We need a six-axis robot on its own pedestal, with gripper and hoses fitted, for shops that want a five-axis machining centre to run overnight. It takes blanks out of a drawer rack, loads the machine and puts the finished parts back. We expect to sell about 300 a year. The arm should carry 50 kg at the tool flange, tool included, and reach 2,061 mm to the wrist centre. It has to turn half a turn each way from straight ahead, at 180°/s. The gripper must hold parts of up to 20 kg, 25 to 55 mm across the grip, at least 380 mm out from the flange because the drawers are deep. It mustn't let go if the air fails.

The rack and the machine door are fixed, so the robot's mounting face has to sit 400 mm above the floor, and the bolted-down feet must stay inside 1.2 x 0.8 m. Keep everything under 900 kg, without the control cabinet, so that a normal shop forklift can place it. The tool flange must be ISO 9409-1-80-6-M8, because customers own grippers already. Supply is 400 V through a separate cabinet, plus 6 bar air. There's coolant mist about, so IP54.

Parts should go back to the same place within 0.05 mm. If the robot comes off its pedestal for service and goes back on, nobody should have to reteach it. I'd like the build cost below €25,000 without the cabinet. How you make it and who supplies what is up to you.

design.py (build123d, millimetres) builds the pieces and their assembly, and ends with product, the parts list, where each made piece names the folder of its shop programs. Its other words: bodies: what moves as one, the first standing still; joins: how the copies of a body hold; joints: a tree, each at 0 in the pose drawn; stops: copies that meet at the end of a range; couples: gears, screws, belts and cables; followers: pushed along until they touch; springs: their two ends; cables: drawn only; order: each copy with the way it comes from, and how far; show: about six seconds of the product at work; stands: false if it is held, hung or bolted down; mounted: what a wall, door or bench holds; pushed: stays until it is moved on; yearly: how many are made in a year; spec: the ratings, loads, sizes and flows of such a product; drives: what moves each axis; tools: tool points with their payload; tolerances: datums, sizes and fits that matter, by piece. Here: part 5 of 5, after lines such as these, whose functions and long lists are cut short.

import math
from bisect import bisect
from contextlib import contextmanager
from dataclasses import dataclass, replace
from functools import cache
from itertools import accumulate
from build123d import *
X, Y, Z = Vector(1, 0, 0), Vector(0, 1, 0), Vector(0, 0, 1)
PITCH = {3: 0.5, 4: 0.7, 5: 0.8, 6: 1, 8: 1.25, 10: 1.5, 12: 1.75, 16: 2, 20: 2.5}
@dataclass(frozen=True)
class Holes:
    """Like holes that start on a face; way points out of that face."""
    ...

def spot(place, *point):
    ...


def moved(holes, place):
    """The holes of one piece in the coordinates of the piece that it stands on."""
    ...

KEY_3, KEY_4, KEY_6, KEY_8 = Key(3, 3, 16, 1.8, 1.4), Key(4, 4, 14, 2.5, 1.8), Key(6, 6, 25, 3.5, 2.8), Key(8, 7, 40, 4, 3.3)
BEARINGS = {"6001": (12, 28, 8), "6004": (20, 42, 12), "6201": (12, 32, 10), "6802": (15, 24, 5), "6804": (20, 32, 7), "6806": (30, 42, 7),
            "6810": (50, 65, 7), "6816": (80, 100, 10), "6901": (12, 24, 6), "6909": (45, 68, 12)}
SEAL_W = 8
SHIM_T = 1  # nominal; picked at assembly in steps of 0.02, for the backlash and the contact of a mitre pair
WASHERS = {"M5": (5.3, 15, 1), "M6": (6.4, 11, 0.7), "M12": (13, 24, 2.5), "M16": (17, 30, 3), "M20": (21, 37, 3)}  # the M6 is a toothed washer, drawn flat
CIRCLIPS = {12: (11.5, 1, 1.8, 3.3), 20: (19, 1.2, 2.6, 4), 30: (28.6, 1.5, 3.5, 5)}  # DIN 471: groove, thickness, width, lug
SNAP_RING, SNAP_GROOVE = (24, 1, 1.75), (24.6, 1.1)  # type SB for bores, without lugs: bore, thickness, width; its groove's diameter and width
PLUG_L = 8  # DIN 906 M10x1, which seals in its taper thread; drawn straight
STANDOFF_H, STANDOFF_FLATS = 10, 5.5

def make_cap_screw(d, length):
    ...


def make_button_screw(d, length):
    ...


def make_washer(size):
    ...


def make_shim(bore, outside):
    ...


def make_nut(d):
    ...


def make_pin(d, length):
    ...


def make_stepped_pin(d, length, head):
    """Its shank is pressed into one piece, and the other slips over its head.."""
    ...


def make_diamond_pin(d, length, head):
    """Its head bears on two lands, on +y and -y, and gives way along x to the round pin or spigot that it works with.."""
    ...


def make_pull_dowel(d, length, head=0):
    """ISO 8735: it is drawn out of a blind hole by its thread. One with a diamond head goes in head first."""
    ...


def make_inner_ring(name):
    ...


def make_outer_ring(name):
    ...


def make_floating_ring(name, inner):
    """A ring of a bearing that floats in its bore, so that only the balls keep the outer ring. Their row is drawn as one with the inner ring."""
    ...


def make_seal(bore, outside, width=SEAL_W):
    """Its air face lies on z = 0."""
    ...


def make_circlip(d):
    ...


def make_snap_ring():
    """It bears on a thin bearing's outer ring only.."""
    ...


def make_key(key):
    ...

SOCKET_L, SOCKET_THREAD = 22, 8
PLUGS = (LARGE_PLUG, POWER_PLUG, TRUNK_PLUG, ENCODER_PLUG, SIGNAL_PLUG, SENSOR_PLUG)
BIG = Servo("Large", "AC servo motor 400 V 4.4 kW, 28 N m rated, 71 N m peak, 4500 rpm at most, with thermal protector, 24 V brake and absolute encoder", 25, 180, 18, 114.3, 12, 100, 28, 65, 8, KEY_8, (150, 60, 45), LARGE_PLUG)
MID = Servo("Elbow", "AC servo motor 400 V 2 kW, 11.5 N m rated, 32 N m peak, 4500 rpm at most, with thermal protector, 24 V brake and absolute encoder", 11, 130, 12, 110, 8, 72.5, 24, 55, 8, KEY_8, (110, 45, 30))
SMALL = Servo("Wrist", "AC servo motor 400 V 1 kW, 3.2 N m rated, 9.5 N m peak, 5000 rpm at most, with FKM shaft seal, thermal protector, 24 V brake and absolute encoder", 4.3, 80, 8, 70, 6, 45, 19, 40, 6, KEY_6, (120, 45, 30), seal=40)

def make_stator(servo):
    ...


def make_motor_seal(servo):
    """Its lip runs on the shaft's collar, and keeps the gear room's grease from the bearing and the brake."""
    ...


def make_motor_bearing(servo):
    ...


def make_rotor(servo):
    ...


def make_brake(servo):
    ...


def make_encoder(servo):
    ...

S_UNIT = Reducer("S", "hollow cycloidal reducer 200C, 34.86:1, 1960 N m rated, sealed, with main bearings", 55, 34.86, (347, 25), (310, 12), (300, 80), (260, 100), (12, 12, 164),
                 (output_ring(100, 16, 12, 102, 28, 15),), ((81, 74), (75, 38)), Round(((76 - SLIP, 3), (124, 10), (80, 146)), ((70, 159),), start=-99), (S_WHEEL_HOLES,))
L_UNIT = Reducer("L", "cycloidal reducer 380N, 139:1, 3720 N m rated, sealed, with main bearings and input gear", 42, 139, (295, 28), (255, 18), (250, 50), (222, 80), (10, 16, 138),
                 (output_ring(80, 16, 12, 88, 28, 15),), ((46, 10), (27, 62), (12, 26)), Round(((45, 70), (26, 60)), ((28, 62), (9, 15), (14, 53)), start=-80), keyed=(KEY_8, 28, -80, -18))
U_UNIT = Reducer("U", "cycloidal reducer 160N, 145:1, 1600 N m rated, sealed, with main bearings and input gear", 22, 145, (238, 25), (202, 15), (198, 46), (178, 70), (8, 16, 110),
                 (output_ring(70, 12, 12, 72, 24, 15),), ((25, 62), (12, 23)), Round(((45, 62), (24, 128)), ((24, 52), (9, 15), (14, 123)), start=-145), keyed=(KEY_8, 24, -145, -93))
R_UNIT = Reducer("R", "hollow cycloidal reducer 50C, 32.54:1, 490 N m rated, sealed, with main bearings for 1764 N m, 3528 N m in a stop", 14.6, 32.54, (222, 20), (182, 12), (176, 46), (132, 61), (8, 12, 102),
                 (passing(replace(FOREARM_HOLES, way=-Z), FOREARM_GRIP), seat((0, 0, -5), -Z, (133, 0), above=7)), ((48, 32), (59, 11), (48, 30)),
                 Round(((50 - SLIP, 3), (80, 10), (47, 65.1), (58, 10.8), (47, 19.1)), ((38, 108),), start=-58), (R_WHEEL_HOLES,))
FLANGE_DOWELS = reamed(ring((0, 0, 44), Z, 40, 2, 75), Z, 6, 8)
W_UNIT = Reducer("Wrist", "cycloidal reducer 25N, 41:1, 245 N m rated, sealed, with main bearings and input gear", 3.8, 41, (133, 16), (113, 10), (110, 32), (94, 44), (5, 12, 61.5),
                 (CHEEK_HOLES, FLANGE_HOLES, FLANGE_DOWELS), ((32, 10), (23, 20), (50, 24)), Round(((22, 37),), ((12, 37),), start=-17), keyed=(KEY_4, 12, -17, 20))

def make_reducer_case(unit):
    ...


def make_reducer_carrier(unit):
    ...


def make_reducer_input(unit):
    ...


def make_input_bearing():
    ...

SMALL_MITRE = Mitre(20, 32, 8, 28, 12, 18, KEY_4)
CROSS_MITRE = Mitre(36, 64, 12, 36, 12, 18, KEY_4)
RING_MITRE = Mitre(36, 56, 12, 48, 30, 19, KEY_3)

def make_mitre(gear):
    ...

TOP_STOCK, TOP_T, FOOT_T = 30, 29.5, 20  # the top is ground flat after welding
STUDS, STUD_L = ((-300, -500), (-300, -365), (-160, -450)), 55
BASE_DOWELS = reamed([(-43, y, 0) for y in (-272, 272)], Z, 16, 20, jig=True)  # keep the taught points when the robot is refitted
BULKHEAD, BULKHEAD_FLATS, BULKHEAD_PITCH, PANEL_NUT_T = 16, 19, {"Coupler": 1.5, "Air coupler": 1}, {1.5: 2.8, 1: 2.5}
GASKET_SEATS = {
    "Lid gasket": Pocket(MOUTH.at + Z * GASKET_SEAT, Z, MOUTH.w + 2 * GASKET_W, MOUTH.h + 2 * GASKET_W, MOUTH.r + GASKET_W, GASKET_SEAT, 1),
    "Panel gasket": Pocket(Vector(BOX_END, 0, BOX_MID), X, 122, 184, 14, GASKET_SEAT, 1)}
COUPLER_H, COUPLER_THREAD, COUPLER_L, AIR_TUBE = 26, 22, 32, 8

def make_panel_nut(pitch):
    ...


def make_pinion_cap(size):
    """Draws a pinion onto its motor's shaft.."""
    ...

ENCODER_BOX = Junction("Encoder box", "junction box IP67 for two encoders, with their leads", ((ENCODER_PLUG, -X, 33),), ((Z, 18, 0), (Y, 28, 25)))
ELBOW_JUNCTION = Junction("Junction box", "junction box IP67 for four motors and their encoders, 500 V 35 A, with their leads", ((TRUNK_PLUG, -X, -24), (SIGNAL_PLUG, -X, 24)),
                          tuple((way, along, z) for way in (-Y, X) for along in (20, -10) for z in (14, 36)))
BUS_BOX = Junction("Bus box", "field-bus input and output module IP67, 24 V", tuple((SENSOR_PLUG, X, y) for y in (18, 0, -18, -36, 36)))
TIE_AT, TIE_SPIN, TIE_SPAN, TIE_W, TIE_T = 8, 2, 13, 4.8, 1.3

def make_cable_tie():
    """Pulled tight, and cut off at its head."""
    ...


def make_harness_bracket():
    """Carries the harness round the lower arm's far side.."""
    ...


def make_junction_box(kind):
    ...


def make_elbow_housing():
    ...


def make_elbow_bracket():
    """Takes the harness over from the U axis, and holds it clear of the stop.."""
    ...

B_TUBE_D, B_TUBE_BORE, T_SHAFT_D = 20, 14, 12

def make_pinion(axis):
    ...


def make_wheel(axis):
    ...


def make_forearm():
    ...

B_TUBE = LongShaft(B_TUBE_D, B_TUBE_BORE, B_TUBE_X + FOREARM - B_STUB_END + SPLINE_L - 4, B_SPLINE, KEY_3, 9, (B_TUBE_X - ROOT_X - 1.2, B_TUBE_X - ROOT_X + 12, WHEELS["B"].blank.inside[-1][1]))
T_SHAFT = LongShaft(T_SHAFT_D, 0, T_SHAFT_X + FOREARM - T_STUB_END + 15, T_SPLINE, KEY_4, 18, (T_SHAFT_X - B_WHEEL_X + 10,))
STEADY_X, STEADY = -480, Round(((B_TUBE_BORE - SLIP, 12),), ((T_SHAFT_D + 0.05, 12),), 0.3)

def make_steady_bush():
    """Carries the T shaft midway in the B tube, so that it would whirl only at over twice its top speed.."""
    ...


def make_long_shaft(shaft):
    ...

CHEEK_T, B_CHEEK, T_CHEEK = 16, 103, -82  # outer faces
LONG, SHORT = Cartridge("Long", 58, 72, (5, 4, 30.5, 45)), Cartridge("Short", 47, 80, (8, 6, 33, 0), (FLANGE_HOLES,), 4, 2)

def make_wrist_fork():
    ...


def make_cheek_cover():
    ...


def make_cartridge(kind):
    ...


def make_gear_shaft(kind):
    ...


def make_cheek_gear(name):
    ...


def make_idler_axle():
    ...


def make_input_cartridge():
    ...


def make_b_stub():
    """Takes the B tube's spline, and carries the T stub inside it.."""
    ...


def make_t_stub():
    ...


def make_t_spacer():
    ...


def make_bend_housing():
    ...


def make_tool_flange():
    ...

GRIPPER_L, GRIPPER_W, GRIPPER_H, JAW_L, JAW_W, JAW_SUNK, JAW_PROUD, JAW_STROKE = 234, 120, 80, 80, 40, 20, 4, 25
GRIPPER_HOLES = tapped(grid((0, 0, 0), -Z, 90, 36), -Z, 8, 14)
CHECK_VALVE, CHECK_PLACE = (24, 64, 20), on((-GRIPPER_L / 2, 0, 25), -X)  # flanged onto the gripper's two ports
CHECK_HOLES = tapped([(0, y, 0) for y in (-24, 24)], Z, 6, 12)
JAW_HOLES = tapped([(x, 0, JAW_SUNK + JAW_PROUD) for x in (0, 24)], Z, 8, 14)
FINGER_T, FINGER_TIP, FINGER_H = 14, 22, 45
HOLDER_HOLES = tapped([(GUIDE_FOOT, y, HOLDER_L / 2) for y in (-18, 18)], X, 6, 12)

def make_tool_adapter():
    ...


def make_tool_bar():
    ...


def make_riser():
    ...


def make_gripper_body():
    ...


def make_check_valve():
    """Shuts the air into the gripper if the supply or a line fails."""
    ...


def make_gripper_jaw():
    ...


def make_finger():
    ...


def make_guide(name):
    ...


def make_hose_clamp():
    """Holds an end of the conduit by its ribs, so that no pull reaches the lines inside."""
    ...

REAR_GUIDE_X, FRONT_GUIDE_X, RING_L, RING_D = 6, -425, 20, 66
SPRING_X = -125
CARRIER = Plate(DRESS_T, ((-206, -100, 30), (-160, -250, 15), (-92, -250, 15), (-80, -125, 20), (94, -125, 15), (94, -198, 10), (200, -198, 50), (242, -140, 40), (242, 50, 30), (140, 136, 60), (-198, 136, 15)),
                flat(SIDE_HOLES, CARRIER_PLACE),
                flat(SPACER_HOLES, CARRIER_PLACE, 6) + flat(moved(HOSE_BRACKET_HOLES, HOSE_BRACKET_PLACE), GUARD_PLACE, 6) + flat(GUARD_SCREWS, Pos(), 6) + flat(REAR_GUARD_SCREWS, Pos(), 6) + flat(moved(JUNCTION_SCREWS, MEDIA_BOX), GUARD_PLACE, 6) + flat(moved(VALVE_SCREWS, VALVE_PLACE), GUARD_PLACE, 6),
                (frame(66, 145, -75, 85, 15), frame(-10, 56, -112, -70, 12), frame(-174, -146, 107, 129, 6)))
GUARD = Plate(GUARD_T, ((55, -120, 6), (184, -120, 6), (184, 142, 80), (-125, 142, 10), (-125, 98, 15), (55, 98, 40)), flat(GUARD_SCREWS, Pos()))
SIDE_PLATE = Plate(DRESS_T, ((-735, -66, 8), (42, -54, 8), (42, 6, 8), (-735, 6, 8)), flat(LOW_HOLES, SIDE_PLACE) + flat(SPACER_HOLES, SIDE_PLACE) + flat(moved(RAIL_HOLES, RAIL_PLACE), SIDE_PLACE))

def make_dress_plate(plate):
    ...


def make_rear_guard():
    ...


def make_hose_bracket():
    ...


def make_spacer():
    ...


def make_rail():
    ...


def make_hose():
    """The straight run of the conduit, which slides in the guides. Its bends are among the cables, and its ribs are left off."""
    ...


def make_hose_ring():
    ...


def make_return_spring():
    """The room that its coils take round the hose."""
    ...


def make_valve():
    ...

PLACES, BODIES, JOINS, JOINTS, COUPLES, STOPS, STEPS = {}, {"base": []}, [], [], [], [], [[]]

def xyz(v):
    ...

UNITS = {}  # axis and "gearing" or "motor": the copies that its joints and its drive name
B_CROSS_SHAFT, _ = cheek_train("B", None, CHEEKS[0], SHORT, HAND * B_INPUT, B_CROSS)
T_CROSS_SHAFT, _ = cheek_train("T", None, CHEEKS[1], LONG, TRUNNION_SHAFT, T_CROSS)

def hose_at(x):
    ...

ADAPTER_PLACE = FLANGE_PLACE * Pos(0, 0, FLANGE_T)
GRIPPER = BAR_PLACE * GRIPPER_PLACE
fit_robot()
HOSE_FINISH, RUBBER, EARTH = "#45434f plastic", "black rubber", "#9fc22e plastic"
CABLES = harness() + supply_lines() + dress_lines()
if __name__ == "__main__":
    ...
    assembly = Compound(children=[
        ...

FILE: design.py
        *[place * make_harness_bracket() for place in PLACES["Harness bracket"]],  # Harness bracket
        *[place * make_elbow_bracket() for place in PLACES["Elbow bracket"]],  # Elbow bracket
        *[place * make_junction_box(ELBOW_JUNCTION) for place in PLACES["Junction box"]],  # Junction box
        *[place * make_junction_box(ENCODER_BOX) for place in PLACES["Encoder box"]],  # Encoder box
        *[place * make_junction_box(BUS_BOX) for place in PLACES["Bus box"]],  # Bus box
        *[place * make_elbow_housing() for place in PLACES["Elbow housing"]],  # Elbow housing
        *[place * make_forearm() for place in PLACES["Forearm"]],  # Forearm
        *[place * make_long_shaft(B_TUBE) for place in PLACES["B tube"]],  # B tube
        *[place * make_reducer_case(R_UNIT) for place in PLACES["R reducer case"]],  # R reducer case
        *[place * make_reducer_carrier(R_UNIT) for place in PLACES["R reducer carrier"]],  # R reducer carrier
        *[place * make_reducer_input(R_UNIT) for place in PLACES["R reducer input"]],  # R reducer input
        *[place * make_wheel("R") for place in PLACES["R wheel"]],  # R wheel
        *[place * make_wheel("B") for place in PLACES["B wheel"]],  # B wheel
        *[place * make_long_shaft(T_SHAFT) for place in PLACES["T shaft"]],  # T shaft
        *[place * make_steady_bush() for place in PLACES["Steady bush"]],  # Steady bush
        *[place * make_wheel("T") for place in PLACES["T wheel"]],  # T wheel
        *[place * make_wrist_fork() for place in PLACES["Wrist fork"]],  # Wrist fork
        *[place * make_mitre(CROSS_MITRE) for place in PLACES["Cross mitre gear"]],  # Cross mitre gear
        *[place * make_cartridge(SHORT) for place in PLACES["Short cartridge"]],  # Short cartridge
        *[place * make_gear_shaft(SHORT) for place in PLACES["Short gear shaft"]],  # Short gear shaft
        *[place * make_cartridge(LONG) for place in PLACES["Long cartridge"]],  # Long cartridge
        *[place * make_gear_shaft(LONG) for place in PLACES["Long gear shaft"]],  # Long gear shaft
        *[place * make_mitre(SMALL_MITRE) for place in PLACES["Small mitre gear"]],  # Small mitre gear
        *[place * make_input_cartridge() for place in PLACES["Input cartridge"]],  # Input cartridge
        *[place * make_b_stub() for place in PLACES["B stub"]],  # B stub
        *[place * make_mitre(RING_MITRE) for place in PLACES["Ring mitre gear"]],  # Ring mitre gear
        *[place * make_t_stub() for place in PLACES["T stub"]],  # T stub
        *[place * make_t_spacer() for place in PLACES["T spacer"]],  # T spacer
        *[place * make_bend_housing() for place in PLACES["Bend housing"]],  # Bend housing
        *[place * make_reducer_case(W_UNIT) for place in PLACES["Wrist reducer case"]],  # Wrist reducer case
        *[place * make_reducer_carrier(W_UNIT) for place in PLACES["Wrist reducer carrier"]],  # Wrist reducer carrier
        *[place * make_reducer_input(W_UNIT) for place in PLACES["Wrist reducer input"]],  # Wrist reducer input
        *[place * make_input_bearing() for place in PLACES["Wrist reducer bearing"]],  # Wrist reducer bearing
        *[place * make_tool_flange() for place in PLACES["Tool flange"]],  # Tool flange
        *[place * make_idler_axle() for place in PLACES["Idler axle"]],  # Idler axle
        *[place * make_cheek_gear("Idler") for place in PLACES["Idler"]],  # Idler
        *[place * make_cheek_gear("Cheek wheel") for place in PLACES["Cheek wheel"]],  # Cheek wheel
        *[place * make_cheek_gear("Cheek pinion") for place in PLACES["Cheek pinion"]],  # Cheek pinion
        *[place * make_cheek_cover() for place in PLACES["Cheek cover"]],  # Cheek cover
        *[place * make_stator(SMALL) for place in PLACES["Wrist stator"]],  # Wrist stator
        *[place * make_rotor(SMALL) for place in PLACES["Wrist rotor"]],  # Wrist rotor
        *[place * make_motor_bearing(SMALL) for place in PLACES["Wrist motor bearing"]],  # Wrist motor bearing
        *[place * make_motor_seal(SMALL) for place in PLACES["Wrist motor seal"]],  # Wrist motor seal
        *[place * make_brake(SMALL) for place in PLACES["Wrist brake"]],  # Wrist brake
        *[place * make_encoder(SMALL) for place in PLACES["Wrist encoder"]],  # Wrist encoder
        *[place * make_pinion("R") for place in PLACES["R pinion"]],  # R pinion
        *[place * make_pinion_cap(6) for place in PLACES["Wrist pinion cap"]],  # Wrist pinion cap
        *[place * make_pinion("B") for place in PLACES["B pinion"]],  # B pinion
        *[place * make_pinion("T") for place in PLACES["T pinion"]],  # T pinion
        *[place * make_reducer_case(U_UNIT) for place in PLACES["U reducer case"]],  # U reducer case
        *[place * make_reducer_carrier(U_UNIT) for place in PLACES["U reducer carrier"]],  # U reducer carrier
        *[place * make_stator(MID) for place in PLACES["Elbow stator"]],  # Elbow stator
        *[place * make_rotor(MID) for place in PLACES["Elbow rotor"]],  # Elbow rotor
        *[place * make_motor_bearing(MID) for place in PLACES["Elbow motor bearing"]],  # Elbow motor bearing
        *[place * make_brake(MID) for place in PLACES["Elbow brake"]],  # Elbow brake
        *[place * make_encoder(MID) for place in PLACES["Elbow encoder"]],  # Elbow encoder
        *[place * make_reducer_input(U_UNIT) for place in PLACES["U reducer input"]],  # U reducer input
        *[place * make_dress_plate(CARRIER) for place in PLACES["Carrier plate"]],  # Carrier plate
        *[place * make_dress_plate(GUARD) for place in PLACES["Guard plate"]],  # Guard plate
        *[place * make_rear_guard() for place in PLACES["Rear guard"]],  # Rear guard
        *[place * make_valve() for place in PLACES["Valve"]],  # Valve
        *[place * make_guide("Hose guide") for place in PLACES["Hose guide"]],  # Hose guide
        *[place * make_hose_clamp() for place in PLACES["Hose clamp"]],  # Hose clamp
        *[place * make_hose_bracket() for place in PLACES["Hose bracket"]],  # Hose bracket
        *[place * make_spacer() for place in PLACES["Spacer"]],  # Spacer
        *[place * make_dress_plate(SIDE_PLATE) for place in PLACES["Side plate"]],  # Side plate
        *[place * make_rail() for place in PLACES["Rail"]],  # Rail
        *[place * make_hose() for place in PLACES["Hose"]],  # Hose
        *[place * make_hose_ring() for place in PLACES["Hose ring"]],  # Hose ring
        *[place * make_cable_tie() for place in PLACES["Cable tie"]],  # Cable tie
        *[place * make_return_spring() for place in PLACES["Return spring"]],  # Return spring
        *[place * make_guide("Front guide") for place in PLACES["Front guide"]],  # Front guide
        *[place * make_tool_adapter() for place in PLACES["Tool adapter"]],  # Tool adapter
        *[place * make_tool_bar() for place in PLACES["Tool bar"]],  # Tool bar
        *[place * make_riser() for place in PLACES["Riser"]],  # Riser
        *[place * make_gripper_body() for place in PLACES["Gripper body"]],  # Gripper body
        *[place * make_gripper_jaw() for place in PLACES["Gripper jaw"]],  # Gripper jaw
        *[place * make_check_valve() for place in PLACES["Check valve"]],  # Check valve
        *[place * make_finger() for place in PLACES["Finger"]],  # Finger
        *[place * make_inner_ring("6001") for place in PLACES["Bearing 6001 inner"]],  # Bearing 6001 inner
        *[place * make_outer_ring("6001") for place in PLACES["Bearing 6001 outer"]],  # Bearing 6001 outer
        *[place * make_inner_ring("6004") for place in PLACES["Bearing 6004 inner"]],  # Bearing 6004 inner
        *[place * make_outer_ring("6004") for place in PLACES["Bearing 6004 outer"]],  # Bearing 6004 outer
        *[place * make_inner_ring("6201") for place in PLACES["Bearing 6201 inner"]],  # Bearing 6201 inner
        *[place * make_outer_ring("6201") for place in PLACES["Bearing 6201 outer"]],  # Bearing 6201 outer
        *[place * make_inner_ring("6802") for place in PLACES["Bearing 6802 inner"]],  # Bearing 6802 inner
        *[place * make_outer_ring("6802") for place in PLACES["Bearing 6802 outer"]],  # Bearing 6802 outer
        *[place * make_inner_ring("6804") for place in PLACES["Bearing 6804 inner"]],  # Bearing 6804 inner
        *[place * make_outer_ring("6804") for place in PLACES["Bearing 6804 outer"]],  # Bearing 6804 outer
        *[place * make_inner_ring("6806") for place in PLACES["Bearing 6806 inner"]],  # Bearing 6806 inner
        *[place * make_outer_ring("6806") for place in PLACES["Bearing 6806 outer"]],  # Bearing 6806 outer
        *[place * make_inner_ring("6810") for place in PLACES["Bearing 6810 inner"]],  # Bearing 6810 inner
        *[place * make_outer_ring("6810") for place in PLACES["Bearing 6810 outer"]],  # Bearing 6810 outer
        *[place * make_floating_ring("6816", True) for place in PLACES["Bearing 6816 inner"]],  # Bearing 6816 inner
        *[place * make_floating_ring("6816", False) for place in PLACES["Bearing 6816 outer"]],  # Bearing 6816 outer
        *[place * make_inner_ring("6901") for place in PLACES["Bearing 6901 inner"]],  # Bearing 6901 inner
        *[place * make_outer_ring("6901") for place in PLACES["Bearing 6901 outer"]],  # Bearing 6901 outer
        *[place * make_floating_ring("6909", True) for place in PLACES["Bearing 6909 inner"]],  # Bearing 6909 inner
        *[place * make_floating_ring("6909", False) for place in PLACES["Bearing 6909 outer"]],  # Bearing 6909 outer
        *[place * make_seal(20, 35) for place in PLACES["Seal 20x35"]],  # Seal 20x35
        *[place * make_seal(28, 47) for place in PLACES["Seal 28x47"]],  # Seal 28x47
        *[place * make_seal(45, 62) for place in PLACES["Seal 45x62"]],  # Seal 45x62
        *[place * make_seal(50, 72) for place in PLACES["Seal 50x72"]],  # Seal 50x72
        *[place * make_seal(65, 80) for place in PLACES["Seal 65x80"]],  # Seal 65x80
        *[place * make_key(KEY_3) for place in PLACES["Key 3x3x16"]],  # Key 3x3x16
        *[place * make_key(KEY_4) for place in PLACES["Key 4x4x14"]],  # Key 4x4x14
        *[place * make_key(KEY_6) for place in PLACES["Key 6x6x25"]],  # Key 6x6x25
        *[place * make_key(KEY_8) for place in PLACES["Key 8x7x40"]],  # Key 8x7x40
        *[place * make_circlip(12) for place in PLACES["Circlip 12"]],  # Circlip 12
        *[place * make_circlip(20) for place in PLACES["Circlip 20"]],  # Circlip 20
        *[place * make_circlip(30) for place in PLACES["Circlip 30"]],  # Circlip 30
        *[place * make_snap_ring() for place in PLACES["Snap ring 24"]],  # Snap ring 24
        *[place * make_shim(12, 16) for place in PLACES["Shim 12x16"]],  # Shim 12x16
        *[place * make_shim(30, 34) for place in PLACES["Shim 30x34"]],  # Shim 30x34
        *[place * make_pin(6, 16) for place in PLACES["Dowel 6x16"]],  # Dowel 6x16
        *[place * make_pin(8, 20) for place in PLACES["Dowel 8x20"]],  # Dowel 8x20
        *[place * make_pin(16, 40) for place in PLACES["Dowel 16x40"]],  # Dowel 16x40
        *[place * make_stepped_pin(16, 32, 12) for place in PLACES["Hardened dowel 16x32"]],  # Hardened dowel 16x32
        *[place * make_diamond_pin(6, 16, 8) for place in PLACES["Diamond pin 6x16"]],  # Diamond pin 6x16
        *[place * make_diamond_pin(8, 20, 10) for place in PLACES["Diamond pin 8x20"]],  # Diamond pin 8x20
        *[place * make_diamond_pin(16, 32, 12) for place in PLACES["Diamond pin 16x32"]],  # Diamond pin 16x32
        *[place * make_diamond_pin(16, 40, 20) for place in PLACES["Diamond pin 16x40"]],  # Diamond pin 16x40
        *[place * make_pull_dowel(FLANGE_DOWELS.d, FLANGE_DOWELS.depth + CHEEK_T) for place in PLACES["Pull dowel"]],  # Pull dowel
        *[place * make_pull_dowel(FLANGE_DOWELS.d, FLANGE_DOWELS.depth + CHEEK_T, FLANGE_DOWELS.depth) for place in PLACES["Diamond pull dowel"]],  # Diamond pull dowel
        *[place * make_washer("M5") for place in PLACES["Washer M5"]],  # Washer M5
        *[place * make_washer("M6") for place in PLACES["Washer M6"]],  # Washer M6
        *[place * make_washer("M12") for place in PLACES["Washer M12"]],  # Washer M12
        *[place * make_washer("M16") for place in PLACES["Washer M16"]],  # Washer M16
        *[place * make_washer("M20") for place in PLACES["Washer M20"]],  # Washer M20
        *[place * make_nut(20) for place in PLACES["Nut M20"]],  # Nut M20
        *[place * make_panel_nut(1) for place in PLACES["Panel nut M16x1"]],  # Panel nut M16x1
        *[place * make_panel_nut(1.5) for place in PLACES["Panel nut M16x1.5"]],  # Panel nut M16x1.5
        *[place * make_cap_screw(4, 10) for place in PLACES["Screw M4x10"]],  # Screw M4x10
        *[place * make_cap_screw(4, 12) for place in PLACES["Screw M4x12"]],  # Screw M4x12
        *[place * make_cap_screw(5, 12) for place in PLACES["Screw M5x12"]],  # Screw M5x12
        *[place * make_cap_screw(5, 16) for place in PLACES["Screw M5x16"]],  # Screw M5x16
        *[place * make_cap_screw(5, 25) for place in PLACES["Screw M5x25"]],  # Screw M5x25
        *[place * make_cap_screw(6, 12) for place in PLACES["Screw M6x12"]],  # Screw M6x12
        *[place * make_cap_screw(6, 16) for place in PLACES["Screw M6x16"]],  # Screw M6x16
        *[place * make_cap_screw(6, 20) for place in PLACES["Screw M6x20"]],  # Screw M6x20
        *[place * make_cap_screw(6, 25) for place in PLACES["Screw M6x25"]],  # Screw M6x25
        *[place * make_cap_screw(6, 30) for place in PLACES["Screw M6x30"]],  # Screw M6x30
        *[place * make_cap_screw(6, 35) for place in PLACES["Screw M6x35"]],  # Screw M6x35
        *[place * make_cap_screw(6, 40) for place in PLACES["Screw M6x40"]],  # Screw M6x40
        *[place * make_cap_screw(6, 70) for place in PLACES["Screw M6x70"]],  # Screw M6x70
        *[place * make_cap_screw(6, 100) for place in PLACES["Screw M6x100"]],  # Screw M6x100
        *[place * make_cap_screw(8, 16) for place in PLACES["Screw M8x16"]],  # Screw M8x16
        *[place * make_cap_screw(8, 25) for place in PLACES["Screw M8x25"]],  # Screw M8x25
        *[place * make_cap_screw(8, 30) for place in PLACES["Screw M8x30"]],  # Screw M8x30
        *[place * make_cap_screw(8, 35) for place in PLACES["Screw M8x35"]],  # Screw M8x35
        *[place * make_cap_screw(8, 40) for place in PLACES["Screw M8x40"]],  # Screw M8x40
        *[place * make_cap_screw(8, 50) for place in PLACES["Screw M8x50"]],  # Screw M8x50
        *[place * make_cap_screw(8, 110) for place in PLACES["Screw M8x110"]],  # Screw M8x110
        *[place * make_cap_screw(10, 45) for place in PLACES["Screw M10x45"]],  # Screw M10x45
        *[place * make_cap_screw(10, 90) for place in PLACES["Screw M10x90"]],  # Screw M10x90
        *[place * make_cap_screw(12, 35) for place in PLACES["Screw M12x35"]],  # Screw M12x35
        *[place * make_cap_screw(12, 45) for place in PLACES["Screw M12x45"]],  # Screw M12x45
        *[place * make_cap_screw(12, 60) for place in PLACES["Screw M12x60"]],  # Screw M12x60
        *[place * make_cap_screw(16, 55) for place in PLACES["Screw M16x55"]],  # Screw M16x55
        *[place * make_cap_screw(20, 55) for place in PLACES["Screw M20x55"]],  # Screw M20x55
        *[place * make_button_screw(3, 6) for place in PLACES["Button screw M3x6"]],  # Button screw M3x6
        *[place * make_button_screw(3, 16) for place in PLACES["Button screw M3x16"]],  # Button screw M3x16
        *[place * make_button_screw(5, 10) for place in PLACES["Button screw M5x10"]],  # Button screw M5x10
        *[place * make_button_screw(6, 10) for place in PLACES["Button screw M6x10"]],  # Button screw M6x10
        *[place * make_button_screw(6, 30) for place in PLACES["Button screw M6x30"]],  # Button screw M6x30
        *[place * make_button_screw(8, 16) for place in PLACES["Button screw M8x16"]],  # Button screw M8x16
        *[place * make_button_screw(8, 40) for place in PLACES["Button screw M8x40"]],  # Button screw M8x40
    ])

BLUE, DARK, STEEL, BLACK = "#23479f paint", "#3b3d3e paint", "steel", "black paint"
ALLOY_STEEL, CAST_ALUMINIUM, ALUMINIUM = "alloy steel 42CrMo4", "aluminium A356", "aluminium 6061-T6"
MADE = {
    ("mild steel S235", DARK): ("Top plate", "Leg", "Tie", "Foot"),
    ("cast iron", BLUE): ("Base",),
    ("ductile iron", BLUE): ("Turning head", "Connector box", "Box lid"),
    (CAST_ALUMINIUM, BLUE): ("Lower arm", "Elbow housing", "Forearm", "Wrist fork", "Cheek cover", "Bend housing"),
    ("mild steel S235", BLUE): ("Harness bracket", "Elbow bracket", "Stop dog", "Motor plate"),
    ("mild steel S235", BLACK): ("Junction bracket", "Lead bracket", "Hose bracket", "Carrier plate"),
    ("mild steel S235", "zinc steel"): ("Connector panel", "Media bracket", "Clamp plate", "Lead clamp plate"),
    (ALLOY_STEEL, STEEL): ("S pinion", "S wheel", "R pinion", "B pinion", "T pinion", "R wheel", "B wheel", "T wheel", "Cheek pinion", "Cheek wheel", "Idler",
                           "B tube", "T shaft", "B stub", "T stub", "Long gear shaft", "Short gear shaft", "Idler axle", "Turn dog", "Lever bush"),
    (ALLOY_STEEL, "blackened steel"): ("Stop lever",),
    ("steel C45", STEEL): ("Harness tube", "Long cartridge", "Short cartridge", "Input cartridge", "T spacer", "S pinion cap", "Wrist pinion cap"),
    ("mild steel S235", "blackened steel"): ("Long stop post", "Stop buffer"),
    ("steel C45", "blackened steel"): ("Tool flange", "Finger", "Stop post"),
    (ALUMINIUM, "aluminium"): ("Tool adapter", "Tool bar", "Riser", "Spacer"),
    ("acetal (POM)", "black plastic"): ("Harness clamp", "Lead clamp", "Tube collar"),
    (ALUMINIUM, BLACK): ("Hose guide", "Front guide"),
    ("aluminium 6063-T6", "aluminium"): ("Rail",),
    ("aluminium 5052-H32", "#3a62c0 paint"): ("Guard plate",),
    (ALUMINIUM, "#2b3d78 paint"): ("Side plate",),
    ("aluminium 5052-H32", "#5c6270 paint"): ("Rear guard",),
    ("rubber NBR", "black rubber"): ("Cable gland", "Core plug", *GASKET_SEATS),
    ("TPU", "black plastic"): ("Stop pad", "Buffer cap"),
    ("spring steel", "zinc steel"): ("Return spring",),
    ("FR4", "green plastic"): ("Battery board",),
}


def female(*sets):
    return [{"male": False, "d": h.d, "pitch": PITCH[h.d], "from": xyz(p), "to": xyz(p - h.way * h.depth)} for h in sets if isinstance(h, Holes) and h.kind == "tapped" for p in h.at]


def thread(male, d, pitch, place, length):
    return [{"male": male, "d": d, "pitch": pitch, "from": xyz(place.position), "to": xyz(spot(place, 0, 0, length))}]


def unit(name, finish, material, grams=None, threads=()):
    return {"bought": name, "finish": finish, "material": material} | ({"grams": round(grams)} if grams else {}) | ({"threads": threads} if threads else {})


def bought():
    """Every bought piece, by its name."""
    pieces = {}
    for name in PLACES:
        kind, _, size = name.rpartition(" ")
        if kind in ("Screw", "Button screw"):
            pieces[name] = {"bought": f"ISO4762 {size}", "finish": "blackened steel"} if kind == "Screw" else {"bought": f"ISO7380 {size}"}
        elif kind == "Key":
            pieces[name] = unit(f"parallel key DIN6885 A {size.replace('x', ' x ')}, steel C45", STEEL, STEEL)
        elif kind == "Dowel":
            pieces[name] = {"bought": f"ISO2338 {size}"}
        elif kind == "Hardened dowel":
            pieces[name] = unit(f"hardened dowel pin {size.replace('x', ' x ')} with a round locating head, shank r6, ground steel", STEEL, STEEL)
        elif kind == "Diamond pin":
            pieces[name] = unit(f"hardened dowel pin {size.replace('x', ' x ')} with a diamond locating head, shank r6, ground steel", STEEL, STEEL)
        elif kind == "Panel nut":
            pitch = float(size.partition("x")[2])
            pieces[name] = unit(f"thin panel nut {size}, hexagon {BULKHEAD_FLATS}, {PANEL_NUT_T[pitch]} thick, brass", "nickel", "brass", threads=thread(False, BULKHEAD, pitch, Pos(), PANEL_NUT_T[pitch]))
        elif kind == "Nut":
            pieces[name] = {"bought": f"ISO4032 {size}"}
        elif kind == "Seal":
            rubber = "FKM" if size == "45x62" else "NBR"  # the L and U inputs run too fast for NBR
            pieces[name] = unit(f"rotary shaft seal {size.replace('x', ' x ')} x {SEAL_W}, type A, {rubber.lower()}", "black rubber", f"rubber {rubber}")
        elif kind == "Shim":
            pieces[name] = unit(f"precision shim ring {size.replace('x', ' x ')} x {SHIM_T}, from a set in steps of 0.02", STEEL, "spring steel")
        elif kind == "Circlip":
            groove, t, *_ = CIRCLIPS[int(size)]
            pieces[name] = unit(f"shaft circlip DIN 471 {size} x {t}, groove {groove} x {t + 0.1:.1f}", "blackened steel", "spring steel") | {"flexible": True}
        elif kind == "Snap ring":
            pieces[name] = unit("snap ring for bores, type SB without lugs, {} x {}, groove {} x {}".format(*SNAP_RING[:2], *SNAP_GROOVE), "blackened steel", "spring steel") | {"flexible": True}
        elif name == "Washer M6":
            pieces[name] = unit("toothed lock washer DIN 6798 A M6", "zinc steel", "spring steel")
        elif kind == "Washer":
            pieces[name] = {"bought": f"ISO7089 {size}"} if size != "M5" else unit("large or penny washer {}, {} x {}, zinc steel".format(size, *WASHERS[size][1:]), "zinc steel", STEEL)
        elif name.startswith("Bearing"):
            number = name.split()[1]
            pieces[name] = unit("thin section ball bearing {}, {} x {} x {}".format(number, *BEARINGS[number]), STEEL, STEEL) if number in ("6806", "6810", "6816", "6909") else {"bought": f"BEARING {number}"}
    for servo in (BIG, MID, SMALL):
        power, signal = (thread(True, plug.size, plug.pitch, servo.socket(plug), SOCKET_THREAD) for plug in servo.plugs)
        for part, share, finish, threads in (("stator", 0.56, BLACK, ()), ("rotor", 0.27, STEEL, female(servo.end_hole)), ("motor bearing", 0.008, STEEL, ()), ("brake", 0.13, BLACK, power), ("encoder", 0.032, "black plastic", signal)):
            pieces[f"{servo.size} {part}"] = unit(servo.name, finish, STEEL, 1000 * servo.kg * share, threads)
    for gearing in (S_UNIT, L_UNIT, U_UNIT, R_UNIT, W_UNIT):
        for part, threads in (("case", ()), ("carrier", female(*gearing.output_holes)), ("input", female(*gearing.sleeve_holes))):
            pieces[f"{gearing.size} reducer {part}"] = unit(gearing.name, "blackened steel", STEEL, threads=threads)
    for plug in PLUGS:
        pieces[plug.name] = unit(f"keyed M{plug.size} {plug.what}", "nickel", "zinc", plug.grams, thread(False, plug.size, plug.pitch, Pos(), SOCKET_THREAD + 1))
    for box in (ENCODER_BOX, ELBOW_JUNCTION, BUS_BOX):
        pieces[box.name] = unit(box.what, "black plastic", "PA6-GF30", 450, [t for k, (plug, *_) in enumerate(box.sockets) for t in thread(True, plug.size, plug.pitch, box.socket(k), SOCKET_THREAD)])
    gripper = "parallel gripper: double-acting air cylinder with rack and pinion jaws, 25 mm a jaw, 3600 N at 6 bar, of which its grip-keeping springs give 1400 N without air"
    connector = "heavy-duty modular connector size 16B, 690 V, with clip-in contact modules up to 70 A, keyed, with locking levers"
    return pieces | {
        "Wrist motor seal": unit(SMALL.name, "black rubber", "rubber FKM"),
        "Wrist reducer bearing": unit(W_UNIT.name, STEEL, STEEL),
        "Small mitre gear": unit("mitre gear module 2, 20 teeth, bore 12 with keyway, case-hardened and lapped", STEEL, STEEL),
        "Cross mitre gear": unit("mitre gear module 2, 36 teeth, bore 12 with keyway, case-hardened and lapped", STEEL, STEEL),
        "Ring mitre gear": unit("mitre gear module 2, 36 teeth, bore 30 with keyway, case-hardened and lapped", STEEL, STEEL),
        "Pull dowel": unit("hardened pull dowel ISO 8735, 6 m6 x 24, tapped M4", STEEL, STEEL),
        "Diamond pull dowel": unit("hardened dowel pin 6 x 24 with a diamond locating head, shank r6 tapped M4, ground steel", STEEL, STEEL),
        "Steady bush": unit(f"sintered bronze bush {T_SHAFT_D} x {B_TUBE_BORE} x {STEADY.length}", "bronze", "bronze"),
        "Anchor stud": {"bought": f"ROD M20x{STUD_L}"},
        "Earth terminal": unit("crimp ring terminal M6 for 4 to 6 mm2, protective earth, tinned copper", "tin", "copper"),
        "Grease plug": unit("taper screw plug DIN906 M10x1, steel, hexagon socket 5", "zinc steel", STEEL, threads=thread(True, 10, 1, Pos(), -PLUG_L)),
        "Standoff": unit("brass board spacer M3 x 10, tapped through", "brass", "brass", threads=thread(False, 3, 0.5, Pos(), STANDOFF_H)),
        "Coupler": unit("panel feed-through for M12 x 1 field-bus, signal and 24 V plugs, mounting thread M16 x 1.5", "nickel", "brass", 45, thread(True, BULKHEAD, BULKHEAD_PITCH["Coupler"], Pos(), -COUPLER_THREAD)),
        "Air coupler": unit("push-in bulkhead union for 8 mm air tube, mounting thread M16 x 1", "nickel", "brass", 40, thread(True, BULKHEAD, BULKHEAD_PITCH["Air coupler"], Pos(), -COUPLER_THREAD)),
        "Connector housing": unit(connector, "grey paint", "aluminium", 220),
        "Connector hood": unit(connector, "grey paint", "aluminium", 300),
        "Valve": unit("bistable solenoid valve 5/2, 24 V 2 W, 6 bar, with push-in ports", "#b5a896 plastic", "aluminium", 150),
        "Hose": unit("corrugated conduit NW 29 with air and signal lines", HOSE_FINISH, "PA6", 280),
        "Hose ring": unit("two-piece conduit clamp ring NW 29", "#7d7a80 plastic", "PA6"),
        "Cable tie": unit(f"cable tie {TIE_W} x 200, nylon", "white plastic", "PA6"),
        "Hose clamp": unit("conduit holder NW 29 with a ribbed clamp insert", "black plastic", "PA6-GF30", threads=female(HOLDER_HOLES)),
        "Check valve": unit("pilot-operated double check valve, 6 bar, with push-in ports", "aluminium", "aluminium"),
        "Gripper body": unit(gripper, "#8d8f92 paint", "aluminium", 7300, female(GRIPPER_HOLES, moved(CHECK_HOLES, CHECK_PLACE))),
        "Gripper jaw": unit(gripper, STEEL, STEEL, 550, female(JAW_HOLES)),
    }


# N m rated and peak, and degrees a second: the motor through its gearing at 80 to 86%, or the reducer's limit if that is lower.
# Ratios in all: S 139, L 139, U 145, R 92, B 96, T 73. The T motor turns with B as well as with R; a drive names only one
DRIVES = (("S", 1960, 4900, 180), ("L", 3350, 8400, 178), ("U", 1420, 4000, 178), ("R", 250, 740, 250), ("B", 245, 612, 250), ("T", 185, 550, 360))
PART_KG = 20  # the most that this long tool may hold: with it, B carries 220 of its 245 N m, and R 210 of its 250

product = {
    "name": "Six-axis machine-tending robot, 50 kg, on its pedestal",
    "yearly": 300,
    "pieces": {name: {"folder": name.lower().replace(" ", "_"), "material": material, "finish": finish} for (material, finish), names in MADE.items() for name in names} | bought(),
    "bodies": BODIES,
    "joins": JOINS,
    "joints": JOINTS,
    "couples": COUPLES,
    "stops": STOPS,
    "followers": [{"joint": "stop lever", "between": ["Stop lever-1", "Turn dog-1"], "pushed": True}],
    "springs": [{"copy": "Return spring-1", "from": ["hose", xyz(hose_at(SPRING_X).position)], "to": ["elbow", xyz(hose_at(FRONT_GUIDE_X).position)]}],
    "drives": [{"joint": axis, "by": UNITS[f"{axis} motor"], "rated": rated, "peak": peak, "speed": speed, "brake": True} | ({"with": "R"} if axis in "BT" else {}) for axis, rated, peak, speed in DRIVES]
    + [{"joint": "jaw", "by": UNITS["jaw motor"], "rated": 3600, "peak": 3600, "speed": 100}],
    "tools": [{"on": "Tool flange-1", "at": xyz(ADAPTER_PLACE.position), "payload_kg": 50}],
    "tolerances": {"Top plate": {"features": [{"at": xyz(p + Z * (TOP_T - BASE_DOWELS.depth / 2)), "d": BASE_DOWELS.d, "size": "H7", "position": 0.13} for p in BASE_DOWELS.at]}},
    "cables": CABLES,
    "order": STEPS[0],
    "show": [
        {"move": {"L": -45, "U": 5, "B": 30, "hose": 10}, "seconds": 1.2},
        {"move": {"jaw": JAW_STROKE}, "seconds": 0.4},
        {"move": {"L": -10, "U": 15, "B": 0, "hose": 0}, "seconds": 0.9},
        {"move": {"S": -95, "R": 90, "T": 60, "hose": 140}, "seconds": 1.4},
        {"move": {"L": -55, "U": 45, "B": -35}, "seconds": 1},
        {"move": {"jaw": 0}, "seconds": 0.4},
        {"move": {"S": 0, "L": 0, "U": 0, "R": 0, "B": 0, "T": 0, "hose": 0}, "seconds": 1.6}],
    "stands": False,
    "mounted": [f"{name}-{k + 1}" for name in ("Foot", "Anchor stud") for k in range(len(PLACES[name]))],
    "spec": {"grams": 793000,  # the arm's 570 kg, and an estimate of 223 kg for pedestal, dress pack and gripper
             "volts": 400, "ip": 54, "mates": [["Tool flange-1", "PCD 80"]],
             "loads": [{"on": "Gripper body-1", "newtons": 10 * PART_KG, "way": [0, 0, -1], "at": xyz(spot(GRIPPER, 0, 0, GRIPPER_H + JAW_PROUD + FINGER_H / 2))}]},
}
